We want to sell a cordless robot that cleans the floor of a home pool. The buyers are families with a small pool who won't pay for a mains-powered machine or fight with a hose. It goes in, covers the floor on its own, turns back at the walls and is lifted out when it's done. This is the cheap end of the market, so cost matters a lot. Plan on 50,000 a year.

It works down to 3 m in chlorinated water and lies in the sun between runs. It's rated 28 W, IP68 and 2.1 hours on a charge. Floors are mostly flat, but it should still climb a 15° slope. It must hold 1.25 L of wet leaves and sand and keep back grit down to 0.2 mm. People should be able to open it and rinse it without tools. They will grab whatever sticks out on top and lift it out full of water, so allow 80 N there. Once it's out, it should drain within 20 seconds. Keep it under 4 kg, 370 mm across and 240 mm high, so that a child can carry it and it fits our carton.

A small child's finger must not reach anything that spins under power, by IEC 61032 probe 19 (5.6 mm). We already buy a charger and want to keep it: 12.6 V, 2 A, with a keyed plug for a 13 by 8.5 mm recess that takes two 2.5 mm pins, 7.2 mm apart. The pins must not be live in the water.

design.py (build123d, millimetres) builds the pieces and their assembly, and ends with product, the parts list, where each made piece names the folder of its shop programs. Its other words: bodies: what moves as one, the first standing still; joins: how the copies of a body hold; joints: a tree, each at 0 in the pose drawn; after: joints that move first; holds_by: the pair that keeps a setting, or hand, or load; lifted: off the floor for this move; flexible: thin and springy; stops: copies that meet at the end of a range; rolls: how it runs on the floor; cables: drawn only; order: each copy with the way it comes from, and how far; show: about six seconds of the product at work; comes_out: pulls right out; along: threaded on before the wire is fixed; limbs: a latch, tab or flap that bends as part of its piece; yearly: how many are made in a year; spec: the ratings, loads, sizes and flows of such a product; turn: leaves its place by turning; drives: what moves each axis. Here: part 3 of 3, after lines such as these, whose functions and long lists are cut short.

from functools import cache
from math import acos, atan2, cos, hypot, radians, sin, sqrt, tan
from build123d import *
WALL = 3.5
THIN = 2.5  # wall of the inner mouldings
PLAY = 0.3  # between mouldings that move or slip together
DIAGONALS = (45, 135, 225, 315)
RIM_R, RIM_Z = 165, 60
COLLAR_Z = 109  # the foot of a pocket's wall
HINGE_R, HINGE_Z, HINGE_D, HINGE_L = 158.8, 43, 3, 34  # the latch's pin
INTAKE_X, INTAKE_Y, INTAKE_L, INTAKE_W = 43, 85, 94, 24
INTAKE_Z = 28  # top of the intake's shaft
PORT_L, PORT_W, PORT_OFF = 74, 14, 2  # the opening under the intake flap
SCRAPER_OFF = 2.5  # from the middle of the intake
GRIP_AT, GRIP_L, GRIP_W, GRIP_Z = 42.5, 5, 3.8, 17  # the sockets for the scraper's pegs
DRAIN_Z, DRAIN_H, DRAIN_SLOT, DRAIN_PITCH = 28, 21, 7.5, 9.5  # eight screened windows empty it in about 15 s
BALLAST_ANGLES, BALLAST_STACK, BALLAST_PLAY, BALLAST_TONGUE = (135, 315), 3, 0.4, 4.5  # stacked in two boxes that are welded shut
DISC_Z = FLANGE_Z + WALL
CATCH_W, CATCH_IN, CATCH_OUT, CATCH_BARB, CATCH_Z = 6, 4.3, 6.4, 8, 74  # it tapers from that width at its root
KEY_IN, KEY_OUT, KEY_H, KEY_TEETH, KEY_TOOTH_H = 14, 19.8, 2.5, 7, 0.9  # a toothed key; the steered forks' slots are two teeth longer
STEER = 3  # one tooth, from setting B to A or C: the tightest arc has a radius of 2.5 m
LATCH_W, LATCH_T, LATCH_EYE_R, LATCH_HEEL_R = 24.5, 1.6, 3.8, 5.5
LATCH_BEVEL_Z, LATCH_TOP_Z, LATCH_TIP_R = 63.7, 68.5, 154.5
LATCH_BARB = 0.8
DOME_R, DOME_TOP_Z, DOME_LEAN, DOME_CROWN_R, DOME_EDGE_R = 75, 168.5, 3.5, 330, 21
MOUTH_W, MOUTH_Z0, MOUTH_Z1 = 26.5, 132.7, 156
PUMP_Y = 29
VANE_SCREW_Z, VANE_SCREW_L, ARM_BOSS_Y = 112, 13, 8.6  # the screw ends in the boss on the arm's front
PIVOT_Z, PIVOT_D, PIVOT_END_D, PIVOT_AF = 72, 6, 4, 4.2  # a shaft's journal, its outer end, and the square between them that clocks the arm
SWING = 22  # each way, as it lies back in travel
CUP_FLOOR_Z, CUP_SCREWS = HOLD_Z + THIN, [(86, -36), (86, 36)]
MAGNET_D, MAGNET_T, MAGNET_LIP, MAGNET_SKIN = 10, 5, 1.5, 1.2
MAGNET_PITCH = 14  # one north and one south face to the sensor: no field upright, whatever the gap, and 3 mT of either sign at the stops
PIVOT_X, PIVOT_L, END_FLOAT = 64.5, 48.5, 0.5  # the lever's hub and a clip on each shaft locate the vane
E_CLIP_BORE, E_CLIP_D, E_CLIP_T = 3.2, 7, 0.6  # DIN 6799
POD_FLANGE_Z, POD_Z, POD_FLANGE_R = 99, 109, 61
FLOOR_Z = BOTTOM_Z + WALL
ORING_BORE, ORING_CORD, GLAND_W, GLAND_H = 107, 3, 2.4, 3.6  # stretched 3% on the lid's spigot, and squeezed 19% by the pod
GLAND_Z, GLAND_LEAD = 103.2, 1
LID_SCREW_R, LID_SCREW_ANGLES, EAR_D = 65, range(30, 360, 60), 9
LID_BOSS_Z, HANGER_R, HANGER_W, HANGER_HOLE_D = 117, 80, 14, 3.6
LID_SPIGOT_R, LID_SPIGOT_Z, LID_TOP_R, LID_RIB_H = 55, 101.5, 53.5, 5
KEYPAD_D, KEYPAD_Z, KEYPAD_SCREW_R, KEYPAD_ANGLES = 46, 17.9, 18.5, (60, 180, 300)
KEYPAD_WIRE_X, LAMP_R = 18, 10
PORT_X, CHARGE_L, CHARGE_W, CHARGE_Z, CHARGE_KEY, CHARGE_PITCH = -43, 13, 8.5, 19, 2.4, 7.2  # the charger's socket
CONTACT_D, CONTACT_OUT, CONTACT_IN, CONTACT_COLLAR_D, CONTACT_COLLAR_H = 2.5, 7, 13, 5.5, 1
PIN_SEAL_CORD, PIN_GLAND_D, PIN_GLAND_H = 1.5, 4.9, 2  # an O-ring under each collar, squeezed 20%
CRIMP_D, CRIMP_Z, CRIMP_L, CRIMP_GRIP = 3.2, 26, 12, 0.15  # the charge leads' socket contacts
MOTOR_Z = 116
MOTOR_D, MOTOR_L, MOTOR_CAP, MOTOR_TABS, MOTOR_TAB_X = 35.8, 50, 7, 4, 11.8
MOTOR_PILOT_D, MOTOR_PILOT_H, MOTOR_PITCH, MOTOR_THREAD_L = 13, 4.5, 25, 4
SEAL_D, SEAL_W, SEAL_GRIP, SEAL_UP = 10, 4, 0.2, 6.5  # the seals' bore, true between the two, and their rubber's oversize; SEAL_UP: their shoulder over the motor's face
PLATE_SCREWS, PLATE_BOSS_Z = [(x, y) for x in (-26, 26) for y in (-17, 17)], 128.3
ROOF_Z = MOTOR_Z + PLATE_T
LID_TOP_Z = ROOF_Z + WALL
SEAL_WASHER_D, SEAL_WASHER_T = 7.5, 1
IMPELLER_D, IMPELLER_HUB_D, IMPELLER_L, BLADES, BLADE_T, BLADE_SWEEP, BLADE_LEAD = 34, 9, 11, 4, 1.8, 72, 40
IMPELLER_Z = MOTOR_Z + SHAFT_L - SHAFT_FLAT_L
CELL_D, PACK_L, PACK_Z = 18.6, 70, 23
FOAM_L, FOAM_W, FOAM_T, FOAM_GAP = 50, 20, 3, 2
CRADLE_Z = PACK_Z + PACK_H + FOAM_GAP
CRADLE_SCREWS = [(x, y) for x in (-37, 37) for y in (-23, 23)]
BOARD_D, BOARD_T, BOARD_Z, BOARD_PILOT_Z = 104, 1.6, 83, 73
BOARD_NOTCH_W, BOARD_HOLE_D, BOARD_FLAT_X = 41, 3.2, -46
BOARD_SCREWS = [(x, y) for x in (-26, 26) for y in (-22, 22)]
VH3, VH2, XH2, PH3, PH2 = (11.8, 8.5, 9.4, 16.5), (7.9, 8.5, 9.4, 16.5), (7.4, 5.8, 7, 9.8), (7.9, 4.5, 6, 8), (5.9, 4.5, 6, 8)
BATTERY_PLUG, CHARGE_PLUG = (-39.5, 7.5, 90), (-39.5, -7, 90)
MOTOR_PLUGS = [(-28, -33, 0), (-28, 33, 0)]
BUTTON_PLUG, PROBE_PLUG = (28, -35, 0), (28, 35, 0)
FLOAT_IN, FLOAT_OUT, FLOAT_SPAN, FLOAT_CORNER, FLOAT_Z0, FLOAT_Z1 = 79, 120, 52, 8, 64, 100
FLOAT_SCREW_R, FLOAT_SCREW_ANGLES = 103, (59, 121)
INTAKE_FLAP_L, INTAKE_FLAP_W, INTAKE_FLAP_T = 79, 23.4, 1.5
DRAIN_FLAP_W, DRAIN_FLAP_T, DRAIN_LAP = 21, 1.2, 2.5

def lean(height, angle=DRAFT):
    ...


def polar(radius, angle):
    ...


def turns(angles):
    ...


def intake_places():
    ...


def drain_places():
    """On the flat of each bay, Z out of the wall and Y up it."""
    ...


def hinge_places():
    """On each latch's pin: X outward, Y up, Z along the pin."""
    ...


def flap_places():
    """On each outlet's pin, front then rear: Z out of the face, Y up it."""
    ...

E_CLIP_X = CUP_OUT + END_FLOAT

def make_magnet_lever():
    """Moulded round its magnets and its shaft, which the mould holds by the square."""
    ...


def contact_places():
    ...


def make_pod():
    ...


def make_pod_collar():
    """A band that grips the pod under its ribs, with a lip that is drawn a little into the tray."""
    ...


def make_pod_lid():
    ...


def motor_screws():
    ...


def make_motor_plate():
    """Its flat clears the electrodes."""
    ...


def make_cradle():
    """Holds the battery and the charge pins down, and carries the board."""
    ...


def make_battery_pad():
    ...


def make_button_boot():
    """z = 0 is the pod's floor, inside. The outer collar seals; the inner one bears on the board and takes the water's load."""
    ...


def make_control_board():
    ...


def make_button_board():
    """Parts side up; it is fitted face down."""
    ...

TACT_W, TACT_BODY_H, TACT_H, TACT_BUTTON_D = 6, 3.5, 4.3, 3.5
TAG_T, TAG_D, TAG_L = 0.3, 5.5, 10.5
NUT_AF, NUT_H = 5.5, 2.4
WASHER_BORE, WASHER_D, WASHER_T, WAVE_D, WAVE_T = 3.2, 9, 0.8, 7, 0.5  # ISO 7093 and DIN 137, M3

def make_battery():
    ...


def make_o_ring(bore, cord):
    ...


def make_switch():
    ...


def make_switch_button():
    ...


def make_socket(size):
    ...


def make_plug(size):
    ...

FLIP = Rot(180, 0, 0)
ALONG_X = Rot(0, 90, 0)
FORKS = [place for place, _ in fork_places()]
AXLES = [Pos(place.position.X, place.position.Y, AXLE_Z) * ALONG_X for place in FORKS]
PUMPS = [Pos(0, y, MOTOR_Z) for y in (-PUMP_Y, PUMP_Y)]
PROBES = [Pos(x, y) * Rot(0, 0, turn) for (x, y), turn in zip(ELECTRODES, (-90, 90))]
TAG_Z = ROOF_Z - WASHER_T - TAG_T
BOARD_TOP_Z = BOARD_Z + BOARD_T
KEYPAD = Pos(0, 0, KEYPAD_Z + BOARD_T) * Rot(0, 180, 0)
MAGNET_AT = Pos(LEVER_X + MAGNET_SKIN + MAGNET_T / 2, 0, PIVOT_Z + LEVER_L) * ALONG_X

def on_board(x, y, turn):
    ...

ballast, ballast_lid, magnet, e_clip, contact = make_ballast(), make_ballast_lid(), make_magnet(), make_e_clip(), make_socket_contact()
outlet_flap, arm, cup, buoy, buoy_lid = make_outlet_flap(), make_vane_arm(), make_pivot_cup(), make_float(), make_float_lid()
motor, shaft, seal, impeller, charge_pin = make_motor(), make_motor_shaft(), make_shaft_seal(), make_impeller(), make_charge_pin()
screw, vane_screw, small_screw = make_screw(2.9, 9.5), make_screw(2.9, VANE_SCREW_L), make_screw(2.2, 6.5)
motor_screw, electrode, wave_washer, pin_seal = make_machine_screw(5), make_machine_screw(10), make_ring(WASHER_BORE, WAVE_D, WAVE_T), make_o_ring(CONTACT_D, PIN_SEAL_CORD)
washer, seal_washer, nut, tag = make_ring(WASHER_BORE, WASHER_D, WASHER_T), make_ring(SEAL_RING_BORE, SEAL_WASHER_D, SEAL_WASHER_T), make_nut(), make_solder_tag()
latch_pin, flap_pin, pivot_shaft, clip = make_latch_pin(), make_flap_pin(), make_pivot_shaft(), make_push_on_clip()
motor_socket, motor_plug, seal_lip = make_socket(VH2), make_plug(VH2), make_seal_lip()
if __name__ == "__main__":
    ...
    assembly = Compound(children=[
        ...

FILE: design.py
        *[Pos(s * x, y, COLLAR_Z - THIN) * FLIP * screw for s in (-1, 1) for x, y in CUP_SCREWS],  # Cup screw
        *[turn * Pos(PIVOT_X, 0, PIVOT_Z) * ALONG_X * pivot_shaft for turn in turns((180, 0))],  # Pivot shaft
        *[turn * Pos(E_CLIP_X, 0, PIVOT_Z) * ALONG_X * Rot(0, 0, 180) * e_clip for turn in turns((180, 0))],  # Pivot clip
        MAGNET_AT * make_magnet_lever(),  # Magnet lever-1
        *[MAGNET_AT * Pos(0, s * MAGNET_PITCH / 2) * Rot(0, turn, 0) * magnet for s, turn in ((-1, 0), (1, 180))],  # Magnet
        *[turn * buoy for turn in turns((180, 0))],  # Float
        *[turn * buoy_lid for turn in turns((180, 0))],  # Float lid
        *[Pos(*polar(FLOAT_SCREW_R, turn + a), FLOAT_Z1 - THIN) * FLIP * screw for turn in (180, 0) for a in FLOAT_SCREW_ANGLES],  # Float screw
        Pos() * make_pod(),  # Pod-1
        Pos() * make_pod_lid(),  # Pod lid-1
        Pos() * make_pod_collar(),  # Pod collar-1
        Pos(0, 0, GLAND_Z + GLAND_H / 2) * make_o_ring(2 * LID_SPIGOT_R, ORING_CORD * sqrt((ORING_BORE + ORING_CORD) / (2 * LID_SPIGOT_R + ORING_CORD))),  # Lid seal-1
        *[Pos(*polar(LID_SCREW_R, a), POD_Z - WALL) * FLIP * screw for a in LID_SCREW_ANGLES],  # Lid screw
        *[Pos(*polar(HANGER_R, a), POD_Z) * FLIP * screw for a in DIAGONALS],  # Hanger screw
        Pos(0, 0, MOTOR_Z) * make_motor_plate(),  # Motor plate-1
        *[Pos(x, y, MOTOR_Z) * FLIP * screw for x, y in PLATE_SCREWS],  # Plate screw
        *[place * motor for place in PUMPS],  # Pump motor
        *[place * shaft for place in PUMPS],  # Motor shaft
        *[place * Pos(0, 0, SEAL_UP + k * SEAL_W) * seal for k in (0, 1) for place in PUMPS],  # Shaft seal
        *[Pos(0, y, IMPELLER_Z) * impeller for y in (-PUMP_Y, PUMP_Y)],  # Impeller
        *[Pos(0, y, IMPELLER_Z + IMPELLER_L) * clip for y in (-PUMP_Y, PUMP_Y)],  # Impeller clip
        *[Pos(x, y, ROOF_Z) * motor_screw for x, y in motor_screws()],  # Motor screw
        *[place * Pos(0, 0, LID_TOP_Z) * seal_washer for place in PROBES],  # Bonded seal ring
        *[place * Pos(0, 0, LID_TOP_Z) * seal_lip for place in PROBES],  # Bonded seal lip
        *[place * Pos(0, 0, LID_TOP_Z + SEAL_WASHER_T) * electrode for place in PROBES],  # Water electrode
        *[place * Pos(0, 0, ROOF_Z - WASHER_T) * washer for place in PROBES],  # Electrode washer
        *[place * Pos(0, 0, TAG_Z) * tag for place in PROBES],  # Solder tag
        *[place * Pos(0, 0, TAG_Z - WAVE_T) * wave_washer for place in PROBES],  # Wave washer
        *[place * Pos(0, 0, TAG_Z - WAVE_T - NUT_H) * nut for place in PROBES],  # Electrode nut
        *[Pos(x, y, CHARGE_Z + WALL - PIN_GLAND_H / 2) * pin_seal for x, y in contact_places()],  # Pin seal
        *[Pos(x, y, CHARGE_Z) * charge_pin for x, y in contact_places()],  # Charge pin
        *[Pos(x, y, CRIMP_Z) * contact for x, y in contact_places()],  # Socket contact
        Pos(0, 0, FLOOR_Z) * make_button_boot(),  # Button boot-1
        KEYPAD * make_button_board(),  # Button board-1
        KEYPAD * Pos(0, 0, BOARD_T) * make_switch(),  # Switch-1
        KEYPAD * Pos(0, 0, BOARD_T) * make_switch_button(),  # Switch button-1
        *[Pos(*polar(KEYPAD_SCREW_R, a), KEYPAD_Z + BOARD_T) * small_screw for a in KEYPAD_ANGLES],  # Button board screw
        Pos(0, 0, PACK_Z) * make_battery(),  # Battery-1
        Pos(0, 0, CRADLE_Z - FOAM_T) * make_battery_pad(),  # Battery pad-1
        Pos() * make_cradle(),  # Battery cradle-1

        *[Pos(x, y, PACK_Z + THIN) * screw for x, y in CRADLE_SCREWS],  # Cradle screw
        Pos(0, 0, BOARD_Z) * make_control_board(),  # Control board-1
        *[Pos(x, y, BOARD_TOP_Z) * screw for x, y in BOARD_SCREWS],  # Board screw
        on_board(*BATTERY_PLUG) * make_socket(VH3),  # Battery socket-1
        on_board(*BATTERY_PLUG) * make_plug(VH3),  # Battery plug-1
        *[on_board(*place) * motor_socket for place in MOTOR_PLUGS],  # Motor socket
        *[on_board(*place) * motor_plug for place in MOTOR_PLUGS],  # Motor plug
        on_board(*CHARGE_PLUG) * make_socket(XH2),  # Charge socket-1
        on_board(*CHARGE_PLUG) * make_plug(XH2),  # Charge plug-1
        on_board(*BUTTON_PLUG) * make_socket(PH3),  # Button socket-1
        on_board(*BUTTON_PLUG) * make_plug(PH3),  # Button plug-1
        on_board(*PROBE_PLUG) * make_socket(PH2),  # Electrode socket-1
        on_board(*PROBE_PLUG) * make_plug(PH2),  # Electrode plug-1
    ])


def copies(name, *numbers):
    return [f"{name}-{n}" for n in numbers]


def all_of(name, count):
    return copies(name, *range(1, count + 1))


def made(name, material, finish):
    return {name: {"folder": name.lower().replace(" ", "_"), "material": material, "finish": finish}}


def put(names, way, travel):
    return {"put": [names] if isinstance(names, str) else names, "from": list(way), "travel": travel}


def point(place):
    return [round(v, 3) for v in place.position]


def way_of(place, x, y, z):
    return [round(v, 4) for v in (place * Pos(x, y, z)).position - place.position]


def jst(name, series, grams):
    return {f"{name} socket": {"bought": f"board header JST {series}, upright", "material": "PA6", "finish": "white plastic", "grams": grams},
            f"{name} plug": {"bought": f"keyed plug JST {series} with crimped contacts", "material": "PA6", "finish": "white plastic", "grams": grams}}


def lead(d, colour, *corners):
    """A wire inside the pod, bent round each corner at just over three diameters."""
    corners = [Vector(c) for c in corners]
    ways = [(b - a).normalized() for a, b in zip(corners, corners[1:])]
    through = [(corners[0], ways[0])]
    for corner, before, after in zip(corners[1:], ways, ways[1:]):
        reach = lean(3.05 * d, before.get_angle(after) / 2)
        through += [(corner - before * reach, before), (corner + after * reach, after)]
    through.append((corners[-1], ways[-1]))
    return {"d": d, "finish": f"{colour} plastic", "through": [["hull", [round(v, 2) for v in at], [round(v, 3) for v in way]] for at, way in through]}


def into(plug, size, offset, over):
    """A wire's last two corners: over a pole of the plug, and down into it."""
    x, y, _ = (on_board(*plug) * Pos(offset, 0)).position
    return (x, y, over), (x, y, BOARD_TOP_Z + size[-1])


ABOVE, BELOW = (0, 0, 1), (0, 0, -1)
DARK, GLOSS, WHITE, BLUE, MESH = "#3c403c plastic", "#343b35 plastic", "#ececf0 plastic", "#1470d0 plastic", "#c4c4c4 fabric"
MOTOR = "brushed DC motor 545 with flux ring, long flatted shaft and built-in 90 C thermal cut-out, 12 V 28 W, 4500 rpm at 42 mN m"
SWITCH = "tactile switch 6 x 6 x 4.3, surface mount, 5.1 N"
BONDED_SEAL = "self-centring bonded seal M3, 7.5 x 1, stainless and EPDM"
STAINLESS = {"material": "stainless steel 316", "finish": "stainless steel"}
WHEELS = ("left wheel", "right wheel", "front wheel", "rear wheel")
ENDS = ("front", "rear")
LEVER_INSERTS = [*all_of("Magnet", 2), "Pivot shaft-2"]
PLUGS = ["Battery plug-1", "Charge plug-1", "Button plug-1", "Electrode plug-1", *all_of("Motor plug", 2)]
SOCKETS = [name.replace("plug", "socket") for name in PLUGS]
HOOK_ROOT = (RIM_R - HINGE_R - LATCH_T / 2, 13)  # where a latch bends as a finger lifts its hook over the bead
HOOK_LIFT, CATCH_PUSH, FLAP_OPEN, INTAKE_OPEN, DRAIN_OPEN = 9, 4.5, 80, 70, 10
PUMP_SPEED = 4500 * 6  # degrees a second

POWER_WIRE, LIGHT_WIRE, SIGNAL_WIRE = 1.8, 1.6, 1  # 0.75, 0.34 and 0.14 mm2
TAB_Z, RISER_X, OVER_Z = MOTOR_Z - MOTOR_L - MOTOR_TABS / 2 - 0.5, BOARD_FLAT_X - 4.5, 107  # the wires' ways
LOOP_X, LOOP_Y = 31, 23  # the electrode leads' slack, which lets the lid be lifted and unplugged

# Rails
#   Battery, 11.1 V (12.6 V full), 2.4 A running, held to 3.5 A at a start: battery lead, J1, 4 A fuse F1, which a stall's 9 A opens within 5 s.
#   Logic, 5 V, 20 mA (80 mA with the buzzer): regulator U2, from the battery rail, cooled by a pour on its tab. Switched off, the robot draws 0.7 mA.
#   Charge, 12.6 V, 2 A: outside charger, charge pins, charge lead, J4, the charge switch Q6, and the ideal diode U4 with Q4, which keeps the pins dead in water.
#   The window comparator U5 closes Q6, through Q7, only while the pack is between 0 and 45 C, whatever the program does. R18 wakes a flat pack.
# Loads and inputs
#   Front pump: motor lead, J2, MOSFET Q1, flyback diode D1. Rear pump: motor lead, J3, Q2, D2. Both return through shunt R1, which amplifier U6 reads for U1; one runs at a time. Each motor has its own thermal cut-out.
#   Button, which starts and stops the pumps, and its lamp: button lead, J5. Water electrodes: electrode leads, J6.
#   Battery thermistor: third core of the battery lead, to U1 and U5. Vane: Hall sensor U3 on the board, which reads the two magnets through the pod's wall. Q5 switches lamp and sensor off.
#   Buzzer BZ1 on the board: MOSFET Q3, diode D3. It is heard through the pod's wall, which has no opening.
#   The controller's program, which limits the current, changes pumps when the vane comes off its stop or after three minutes, and stops them when dry, stalled, flat or charging, is not written out
cables = [
    *[lead(POWER_WIRE, "red", (-MOTOR_TAB_X, s * (PUMP_Y + 1.8), TAB_Z), (-MOTOR_TAB_X, s * 49, TAB_Z), (-MOTOR_TAB_X, s * 49, OVER_Z), *into(plug, VH2, -2, OVER_Z)) for s, plug in zip((-1, 1), MOTOR_PLUGS)],
    *[lead(POWER_WIRE, "black", (MOTOR_TAB_X, s * (PUMP_Y + 1.8), TAB_Z), (MOTOR_TAB_X, s * 43, TAB_Z), (-7, s * 50.5, TAB_Z), (-7, s * 50.5, OVER_Z + 3), *into(plug, VH2, 2, OVER_Z + 3))
      for s, plug in zip((-1, 1), MOTOR_PLUGS)],
    *[lead(d, colour, (-10, PACK_L / 2, z), (-10, 43.5, z), (-28, 43.5, z), (-42, 30, z), (RISER_X, BATTERY_PLUG[1] + 0.6 * pole, z), (RISER_X, BATTERY_PLUG[1] + 0.6 * pole, OVER_Z), *into(BATTERY_PLUG, VH3, pole, OVER_Z))
      for d, colour, pole, z in ((POWER_WIRE, "red", -4, 51), (POWER_WIRE, "black", 0, 53.5), (LIGHT_WIRE, "yellow", 4, 56))],
    *[lead(LIGHT_WIRE, colour, (x, y, CRIMP_Z + CRIMP_L), (x, y, 43), (RISER_X, CHARGE_PLUG[1] + pole, 56), (RISER_X, CHARGE_PLUG[1] + pole, OVER_Z - 6), *into(CHARGE_PLUG, XH2, pole, OVER_Z - 6))
      for colour, pole, (x, y) in zip(("red", "black"), (-1.25, 1.25), contact_places())],
    *[lead(SIGNAL_WIRE, colour, (KEYPAD_WIRE_X, -2 * pole, KEYPAD_Z + BOARD_T + 0.6), (47, -2 * pole, KEYPAD_Z + BOARD_T + 0.6), (47, -2 * pole, 40), (*polar(53.3, -34 + 1.5 * pole), 65),
           (*polar(53.3, -34 + 1.5 * pole), OVER_Z - 9 + pole), *into(BUTTON_PLUG, PH3, -pole, OVER_Z - 9 + pole)) for colour, pole in (("white", -2), ("black", 0), ("green", 2))],
    *[lead(SIGNAL_WIRE, "blue", (x, y, TAG_Z), (x, y, z), (x, turn, z), (LOOP_X, turn, z), (LOOP_X, LOOP_Y, z), *into(PROBE_PLUG, PH2, pole, z))
      for pole, z, turn, (x, y, _) in zip((-1, 1), (OVER_Z - 4, OVER_Z - 8), (-LOOP_Y - 8, -LOOP_Y), [(place * Pos(TAG_L, 0)).position for place in PROBES])],
]

product = {
    "name": "Cordless robotic pool cleaner",
    "yearly": 50000,
    "pieces": {
        **made("Chassis", "ASA", DARK), **made("Cover", "ASA", WHITE), **made("Dome", "ASA", GLOSS), **made("Duct", "ABS", DARK),
        **made("Outlet flap", "ASA", WHITE), **made("Latch", "acetal (POM)", DARK),
        **made("Fork", "acetal (POM)", DARK), **made("Wheel", "PP", DARK), **made("Axle", "acetal (POM)", DARK),
        **made("Vane", "PP", DARK), **made("Vane arm", "PP", DARK), **made("Pivot cup", "ABS", "#202220 plastic"), **made("Magnet lever", "acetal (POM)", DARK),
        **made("Float", "ABS", "black plastic"), **made("Float lid", "ABS", "black plastic"),
        **made("Filter tray", "ABS", WHITE), **made("Filter mesh", "fabric", MESH), **made("Drain screen", "fabric", MESH),
        **made("Scraper", "TPE", BLUE), **made("Intake flap", "silicone", BLUE), **made("Drain flap", "silicone", DARK),
        **made("Pod", "PC-ABS", DARK), **made("Pod lid", "PC-ABS", DARK), **made("Battery cradle", "PC-ABS V0", "#b8bab8 plastic"),
        **made("Impeller", "PP-GF30", "#d8d8d0 plastic"), **made("Button boot", "silicone", "#c4ccd0 plastic"), **made("Battery pad", "foam", "black foam"),
        **made("Ballast", "mild steel S235", "zinc steel"), **made("Ballast lid", "ASA", DARK),
        **made("Motor plate", "aluminium 5052-H32", "aluminium"), **made("Pod collar", "silicone", DARK), **made("Charge pin", **STAINLESS),
        **made("Latch pin", **STAINLESS), **made("Flap pin", **STAINLESS), **made("Pivot shaft", **STAINLESS),
        **made("Control board", "FR4", "green"), **made("Button board", "FR4", "green"),
        "Pump motor": {"bought": MOTOR, "material": "steel", "finish": "zinc steel", "grams": 185,
                       "threads": [{"male": False, "d": 3, "pitch": 0.5, "from": [x, 0, 0], "to": [x, 0, -MOTOR_THREAD_L]} for x in (-MOTOR_PITCH / 2, MOTOR_PITCH / 2)]},
        "Motor shaft": {"bought": MOTOR, **STAINLESS, "grams": 2},
        "Shaft seal": {"bought": "rotary shaft seal 3.175 x 10 x 4, FKM, greased", "material": "rubber FKM", "finish": "black rubber", "grams": 0.5},
        "Bonded seal ring": {"bought": BONDED_SEAL, **STAINLESS, "grams": 0.2},
        "Bonded seal lip": {"bought": BONDED_SEAL, "material": "rubber EPDM", "finish": "black rubber", "grams": 0.02},
        "Lid seal": {"bought": f"O-ring {ORING_BORE} x {ORING_CORD}, silicone", "material": "silicone", "finish": "red rubber", "grams": 2.8},  # drawn stretched, as it sits
        "Pin seal": {"bought": f"ORING {CONTACT_D}x{PIN_SEAL_CORD}", "material": "rubber EPDM", "finish": "black rubber"},
        "Socket contact": {"bought": f"crimp socket contact for a {CONTACT_D} mm pin, 0.34 mm2, 10 A", "material": "phosphor bronze", "finish": "tinned", "grams": 0.35, "flexible": True},
        "Pivot clip": {"bought": f"DIN6799 {E_CLIP_BORE}", **STAINLESS, "flexible": True},
        "Battery": {"bought": "lithium-ion pack 3S2P of 18650 cells, 11.1 V 5800 mAh, with protection board and thermistor", "material": "PVC", "finish": "#2a62b8 plastic", "grams": 290},
        "Switch": {"bought": SWITCH, "material": "PA6", "finish": "black plastic", "grams": 0.25},
        "Switch button": {"bought": SWITCH, "material": "acetal (POM)", "finish": "grey plastic", "grams": 0.025},
        "Magnet": {"bought": f"hard ferrite disc magnet {MAGNET_D} x {MAGNET_T}, Y30", "material": "ferrite", "finish": "dark grey paint", "grams": 1.9},
        "Impeller clip": {"bought": "push-on retaining clip for a 3.175 shaft, 9.7 x 1.3, stainless", **STAINLESS, "grams": 0.1, "flexible": True},
        "Solder tag": {"bought": "solder tag M3, straight", "material": "brass, tinned", "finish": "tinned", "grams": 0.105},
        **jst("Battery", "VH 3-pole, 10 A", 1.2), **jst("Motor", "VH 2-pole, 10 A", 0.9), **jst("Charge", "XH 2-pole, 3 A", 0.3),
        **jst("Button", "PH 3-pole, 2 A", 0.2), **jst("Electrode", "PH 2-pole, 2 A", 0.15),
        **{f"{name} screw": {"bought": "TAPPING 2.9x9.5", **STAINLESS} for name in ("Duct", "Deck", "Cup", "Float", "Lid", "Hanger", "Plate", "Cradle", "Board")},
        "Vane screw": {"bought": f"TAPPING 2.9x{VANE_SCREW_L}", **STAINLESS},
        "Button board screw": {"bought": "TAPPING 2.2x6.5", **STAINLESS},
        "Electrode washer": {"bought": "large washer ISO7093 M3, 9 x 0.8, stainless", **STAINLESS, "grams": 0.35},
        "Wave washer": {"bought": "DIN137 M3", **STAINLESS},  # keeps the seal and the tag pressed as the lid creeps
        "Motor screw": {"bought": "ISO7045 M3x5", **STAINLESS},  # their thread-locking patch is not listed
        "Water electrode": {"bought": "ISO7045 M3x10", **STAINLESS},
        "Electrode nut": {"bought": "ISO4032 M3", **STAINLESS},
    },
    "bodies": {
        "hull": ["Chassis-1"],
        "vane": ["Vane-1", *all_of("Vane arm", 2), *all_of("Vane screw", 2), *all_of("Pivot shaft", 2), *all_of("Pivot clip", 2), "Magnet lever-1", *all_of("Magnet", 2)],
        **{f"{end} impeller": [f"Motor shaft-{k}", f"Impeller-{k}", f"Impeller clip-{k}"] for k, end in enumerate(ENDS, 1)},
        **{f"{end} flap": [f"Outlet flap-{k}"] for k, end in enumerate(ENDS, 1)},
        **{f"{end} fork": [f"Fork-{k}", f"Axle-{k}"] for k, end in enumerate(ENDS, 3)},
        **{name: [f"Wheel-{k}"] for k, name in enumerate(WHEELS, 1)},
        **{f"latch {k}": [f"Latch-{k}"] for k in range(1, 5)},
        "button": ["Switch button-1"],
    },
    "joins": [
        *[[f"Axle-{k}", f"Fork-{k}", "snap"] for k in range(1, 5)],
        *[[name, "Chassis-1", "snap"] for name in (*all_of("Fork", 2), *all_of("Intake flap", 2), *all_of("Drain flap", 4), *all_of("Scraper", 2))],
        *[[name, "Chassis-1", "press"] for name in all_of("Latch pin", 4)],
        ["Filter mesh-1", "Filter tray-1", "glue"],
        *[[name, "Chassis-1", "glue"] for name in all_of("Drain screen", 4)],
        *[[name, "Chassis-1", "weld"] for name in all_of("Ballast lid", 2)],  # by ultrasound, tight all round
        *[[name, "Dome-1", "press"] for name in all_of("Flap pin", 2)],
        *[[f"Pivot shaft-{k}", f"Vane arm-{k}", "press"] for k in (1, 2)],
        *[[f"Pivot clip-{k}", f"Pivot shaft-{k}", "snap"] for k in (1, 2)],
        *[["Magnet lever-1", name, "overmould"] for name in LEVER_INSERTS],
        *[[f"Impeller-{k}", f"Motor shaft-{k}", "press"] for k in (1, 2)],
        *[[f"Impeller clip-{k}", f"Motor shaft-{k}", "clamp"] for k in (1, 2)],
        *[[name, "Pod lid-1", "press"] for name in all_of("Shaft seal", 4)],
        ["Lid seal-1", "Pod lid-1", "press"], ["Pod collar-1", "Pod-1", "press"],  # both are stretched on
        *[[f"Socket contact-{k}", f"Charge pin-{k}", "press"] for k in (1, 2)],
        *[[f"Float-{k}", f"Float lid-{k}", "weld"] for k in (1, 2)],
        ["Battery pad-1", "Battery-1", "glue"],
        ["Switch-1", "Button board-1", "solder"],
        *[[socket, "Control board-1", "solder"] for socket in SOCKETS],
        *[[plug, socket, "press"] for plug, socket in zip(PLUGS, SOCKETS)],  # each holds by its own lock or detent, and pulls out again
    ],
    "joints": [
        *[{"name": f"{end} pump", "type": "hinge", "on": "hull", "moves": f"{end} impeller", "at": point(place), "axis": [0, 0, -1]} for end, place in zip(ENDS, PUMPS)],
        {"name": "vane", "type": "hinge", "on": "hull", "moves": "vane", "at": [0, 0, PIVOT_Z], "axis": [1, 0, 0], "range": [-SWING, SWING], "holds_by": "load"},
        *[{"name": f"{end} flap", "type": "hinge", "on": "hull", "moves": f"{end} flap", "at": point(place), "axis": way_of(place, -1, 0, 0), "range": [0, FLAP_OPEN], "holds_by": "load"}
          for end, place in zip(ENDS, flap_places())],
        *[{"name": f"{end} stem", "type": "turn-slide", "on": "hull", "moves": f"{end} fork", "at": point(FORKS[k] * Pos(0, 0, DISC_Z)), "axis": [0, 0, -1], "comes_out": True, "lifted": True,
           "range": {"slide": [0, 40], "turn": [-STEER, STEER]}, "after": {f"{end} catch": CATCH_PUSH, f"{end} stem.slide": KEY_H + 1}, "holds_by": [f"Fork-{k + 1}", "Chassis-1"]} for k, end in enumerate(ENDS, 2)],
        *[{"name": name, "type": "hinge", "on": on, "moves": name, "at": point(place), "axis": [-1, 0, 0]} for name, on, place in zip(WHEELS, ("hull", "hull", "front fork", "rear fork"), AXLES)],
        *[{"name": f"latch {k}", "type": "hinge", "on": "hull", "moves": f"latch {k}", "at": point(place), "axis": way_of(place, 0, 0, -1), "range": [0, 200],
           "after": {f"hook {k}": HOOK_LIFT}, "holds_by": [f"Latch-{k}", "Cover-1"]}
          for k, place in enumerate(hinge_places(), 1)],
        {"name": "button", "type": "slide", "on": "hull", "moves": "button", "at": [0, 0, KEYPAD_Z - TACT_H], "axis": [0, 0, 1], "range": [0, 0.25]},
    ],
    "limbs": [
        *[{"name": f"hook {k}", "of": f"Latch-{k}", "box": [[LATCH_TIP_R - HINGE_R - 1, HOOK_ROOT[1], -LATCH_W], [RIM_R - HINGE_R + 1, LATCH_TOP_Z - HINGE_Z + 1, LATCH_W]],
           "at": point(place * Pos(*HOOK_ROOT)), "axis": way_of(place, 0, 0, -1), "range": [0, HOOK_LIFT]} for k, place in enumerate(hinge_places(), 1)],
        *[{"name": f"{end} catch", "of": f"Fork-{k}", "box": [[-CATCH_W / 2 - 0.3, CATCH_IN - 0.3, DISC_Z + 0.5], [CATCH_W / 2 + 0.3, CATCH_BARB + 1, CATCH_Z + 1]],
           "at": point(FORKS[k - 1] * Pos(0, (CATCH_IN + CATCH_OUT) / 2, DISC_Z + 0.5)), "axis": [1, 0, 0], "range": [0, CATCH_PUSH]} for k, end in enumerate(ENDS, 3)],
        *[{"name": f"{end} intake", "of": f"Intake flap-{k}", "box": [[-INTAKE_L / 2, PORT_OFF - PORT_W / 2 - 0.5, -0.1], [INTAKE_L / 2, INTAKE_FLAP_W, INTAKE_FLAP_T + 0.1]],
           "at": point(place * Pos(0, PORT_OFF - PORT_W / 2 - 0.5, INTAKE_Z + INTAKE_FLAP_T)), "axis": way_of(place, 1, 0, 0), "range": [0, INTAKE_OPEN]} for k, (end, place) in enumerate(zip(ENDS, intake_places()), 1)],
        *[{"name": f"drain {k}", "of": f"Drain flap-{k}", "box": [[-DRAIN_FLAP_W, -DRAIN_H, -0.1], [DRAIN_FLAP_W, DRAIN_H / 2 + DRAIN_LAP, DRAIN_FLAP_T + 0.1]],
           "at": point(place * Pos(0, DRAIN_H / 2 + DRAIN_LAP, DRAIN_FLAP_T)), "axis": way_of(place, -1, 0, 0), "range": [0, DRAIN_OPEN]} for k, place in enumerate(drain_places(), 1)],
    ],
    "stops": [{"joint": "vane", "at": s * SWING, "between": ["Vane arm-2", "Pivot cup-2"]} for s in (-1, 1)]
    + [{"joint": f"{end} flap", "at": at, "between": [f"Outlet flap-{k}", "Dome-1"]} for k, end in enumerate(ENDS, 1) for at in (0, FLAP_OPEN)],
    "drives": [{"joint": f"{end} pump", "by": [f"Pump motor-{k}", f"Motor shaft-{k}"], "rated": 0.042, "peak": 0.11, "speed": PUMP_SPEED, "brake": False} for k, end in enumerate(ENDS, 1)],
    "rolls": {"along": [0, 1, 0], "wheels": [[name, f"Wheel-{k}"] for k, name in enumerate(WHEELS, 1)]},
    "cables": cables,
    "order": [
        {"group": "motors", "steps": [
            {"put": ["Motor plate-1"]},
            put(["Pump motor-1", "Motor shaft-1"], BELOW, 35), put(["Pump motor-2", "Motor shaft-2"], BELOW, 35), put(all_of("Motor screw", 4), ABOVE, 30)]},
        {"group": "lid", "steps": [
            {"put": ["Pod lid-1"]},
            put(copies("Shaft seal", 1, 2), ABOVE, 15), put(copies("Shaft seal", 3, 4), ABOVE, 10),
            *[put([f"Bonded seal ring-{k}", f"Bonded seal lip-{k}"], ABOVE, 20) for k in (1, 2)], put(all_of("Water electrode", 2), ABOVE, 25),
            *[put(all_of(name, 2), BELOW, 20) for name in ("Electrode washer", "Solder tag", "Wave washer", "Electrode nut")],
            put("@motors", BELOW, 50), put(all_of("Plate screw", 4), BELOW, 65),
            put(all_of("Impeller", 2), ABOVE, 20), put(all_of("Impeller clip", 2), ABOVE, 10), put("Lid seal-1", BELOW, 60)]},
        {"group": "keypad", "steps": [{"put": ["Button board-1"]}, put(["Switch-1", "Switch button-1"], BELOW, 10)]},
        {"group": "board", "steps": [{"put": ["Control board-1"]}, put(SOCKETS, ABOVE, 15)]},
        {"group": "pod", "steps": [
            {"put": ["Pod-1"]},
            put(all_of("Pin seal", 2), ABOVE, 100), put(all_of("Charge pin", 2), ABOVE, 110), put("Button boot-1", ABOVE, 110), put("@keypad", ABOVE, 110), put(all_of("Button board screw", 3), ABOVE, 110),
            put("Battery-1", ABOVE, 100), put("Battery pad-1", ABOVE, 60), put("Battery cradle-1", ABOVE, 100), put(all_of("Cradle screw", 4), ABOVE, 100),
            put(all_of("Socket contact", 2), ABOVE, 90), put("@board", ABOVE, 40), put(all_of("Board screw", 4), ABOVE, 40), put(PLUGS, ABOVE, 30),  # the lid's three plugs go in as it is lowered
            put("@lid", ABOVE, 60), put(all_of("Lid screw", 6), BELOW, 20), put("Pod collar-1", BELOW, 60)]},
        {"group": "dome", "steps": [
            {"put": ["Dome-1"]},
            *[put(f"Outlet flap-{k}", way_of(place, 0, 0, 1), 20) for k, place in enumerate(flap_places(), 1)], put(all_of("Flap pin", 2), (1, 0, 0), 40),
            put("Duct-1", BELOW, 50), put(all_of("Duct screw", 4), BELOW, 40)]},
        {"group": "vane", "steps": [{"put": ["Vane-1"]}, put(all_of("Vane arm", 2), BELOW, 20), put(all_of("Vane screw", 2), (0, 1, 0), 15)]},
        {"group": "lever", "steps": [{"put": ["Magnet lever-1"]}, put(LEVER_INSERTS, (1, 0, 0), 15)]},  # they stand in its mould
        *[{"group": f"float {k}", "steps": [{"put": [f"Float-{k}"]}, put(f"Float lid-{k}", ABOVE, 10)]} for k in (1, 2)],
        {"group": "top", "steps": [
            {"put": ["Cover-1"]},
            put("@dome", ABOVE, 10), put(all_of("Deck screw", 4), BELOW, 70),
            put(all_of("Pivot cup", 2), BELOW, 60), put(all_of("Cup screw", 4), BELOW, 60), put("@vane", ABOVE, 60),
            *[{"put": [name], "path": [[s * (PIVOT_L - 10), 0, 0], [0, 0, -45]]} for name, s in (("Pivot shaft-1", 1), ("@lever", -1))], put(all_of("Pivot clip", 2), BELOW, 20),
            put("@pod", BELOW, 90), put(all_of("Hanger screw", 4), BELOW, 70), put("@float 1", BELOW, 45), put(copies("Float screw", 1, 2), BELOW, 50),
            put("@float 2", BELOW, 45), put(copies("Float screw", 3, 4), BELOW, 50)]},
        *[{"group": name, "steps": [{"put": [f"Fork-{k}"]}, put(f"Wheel-{k}", BELOW, 40), put(f"Axle-{k}", (1, 0, 0), 35)]} for k, name in enumerate(WHEELS, 1)],
        {"group": "tray", "steps": [{"put": ["Filter tray-1"]}, put("Filter mesh-1", BELOW, 10)]},
        {"put": ["Chassis-1"]},
        *[put(copies("Ballast", 2 * k + 1, 2 * k + 2), ABOVE, 60) for k in range(BALLAST_STACK)], put(all_of("Ballast lid", 2), ABOVE, 45),
        *[{"put": [f"Drain screen-{k}"], "path": [way_of(place, 0, 0, -3), [0, 0, 60]]} for k, place in enumerate(drain_places(), 1)],
        put(all_of("Intake flap", 2), ABOVE, 60), *[put(f"Drain flap-{k}", way_of(place, 0, 0, 1), 22) for k, place in enumerate(drain_places(), 1)],
        put(all_of("Scraper", 2), BELOW, 25),
        *[put(f"@{name}", BELOW, 30) for name in WHEELS],
        put("@tray", ABOVE, 20), put("@top", ABOVE, 70),
        # the latches are pinned on open, before the cover is lowered, and then snapped shut
        *[{"put": [f"Latch-{k}"], "path": [[0, 0, LATCH_BARB + PLAY], way_of(place, 20, 0, 0)]} for k, place in enumerate(hinge_places(), 1)],
        *[put(f"Latch pin-{k}", way_of(place, 0, 0, 1), HINGE_L + 2) for k, place in enumerate(hinge_places(), 1)],
    ],
    "show": [
        {"move": {"front flap": 75, "front intake": 50, "rear intake": 50, "front pump": 360}, "seconds": 0.5},
        {"move": {"roll": 340, "vane": SWING, "front pump": 2880}, "seconds": 1.8},
        {"move": {"vane": 0, "front flap": 0, "front intake": 0, "rear intake": 0}, "seconds": 0.7},
        {"move": {"rear flap": 75, "front intake": 50, "rear intake": 50, "rear pump": 360}, "seconds": 0.5},
        {"move": {"roll": 0, "vane": -SWING, "rear pump": 2880}, "seconds": 1.8},
        {"move": {"vane": 0, "rear flap": 0, "front intake": 0, "rear intake": 0}, "seconds": 0.7},
    ],
    "spec": {"size": [330, 330, None], "grams": 3500, "volts": 11.1, "watts": 28, "ip": 68, "run_hours": 2.1,
             "loads": [{"in": "Pod-1", "bar": 0.3},  # 3 m of water, which presses from outside
                       {"on": "Vane-1", "newtons": 80, "way": [0, 0, 1]}],  # lifted out by the vane, full of water
             "flows": [{"of": "water", "bar": 0.03, "in": point(place * Pos(0, -SCRAPER_OFF, GRIP_Z)), "out": [0, s * DOME_R, (MOUTH_Z0 + MOUTH_Z1) / 2],
                        "open": {f"{end} intake": INTAKE_OPEN, f"{end} flap": FLAP_OPEN}} for end, place, s in zip(ENDS, intake_places(), (-1, 1))]},
}
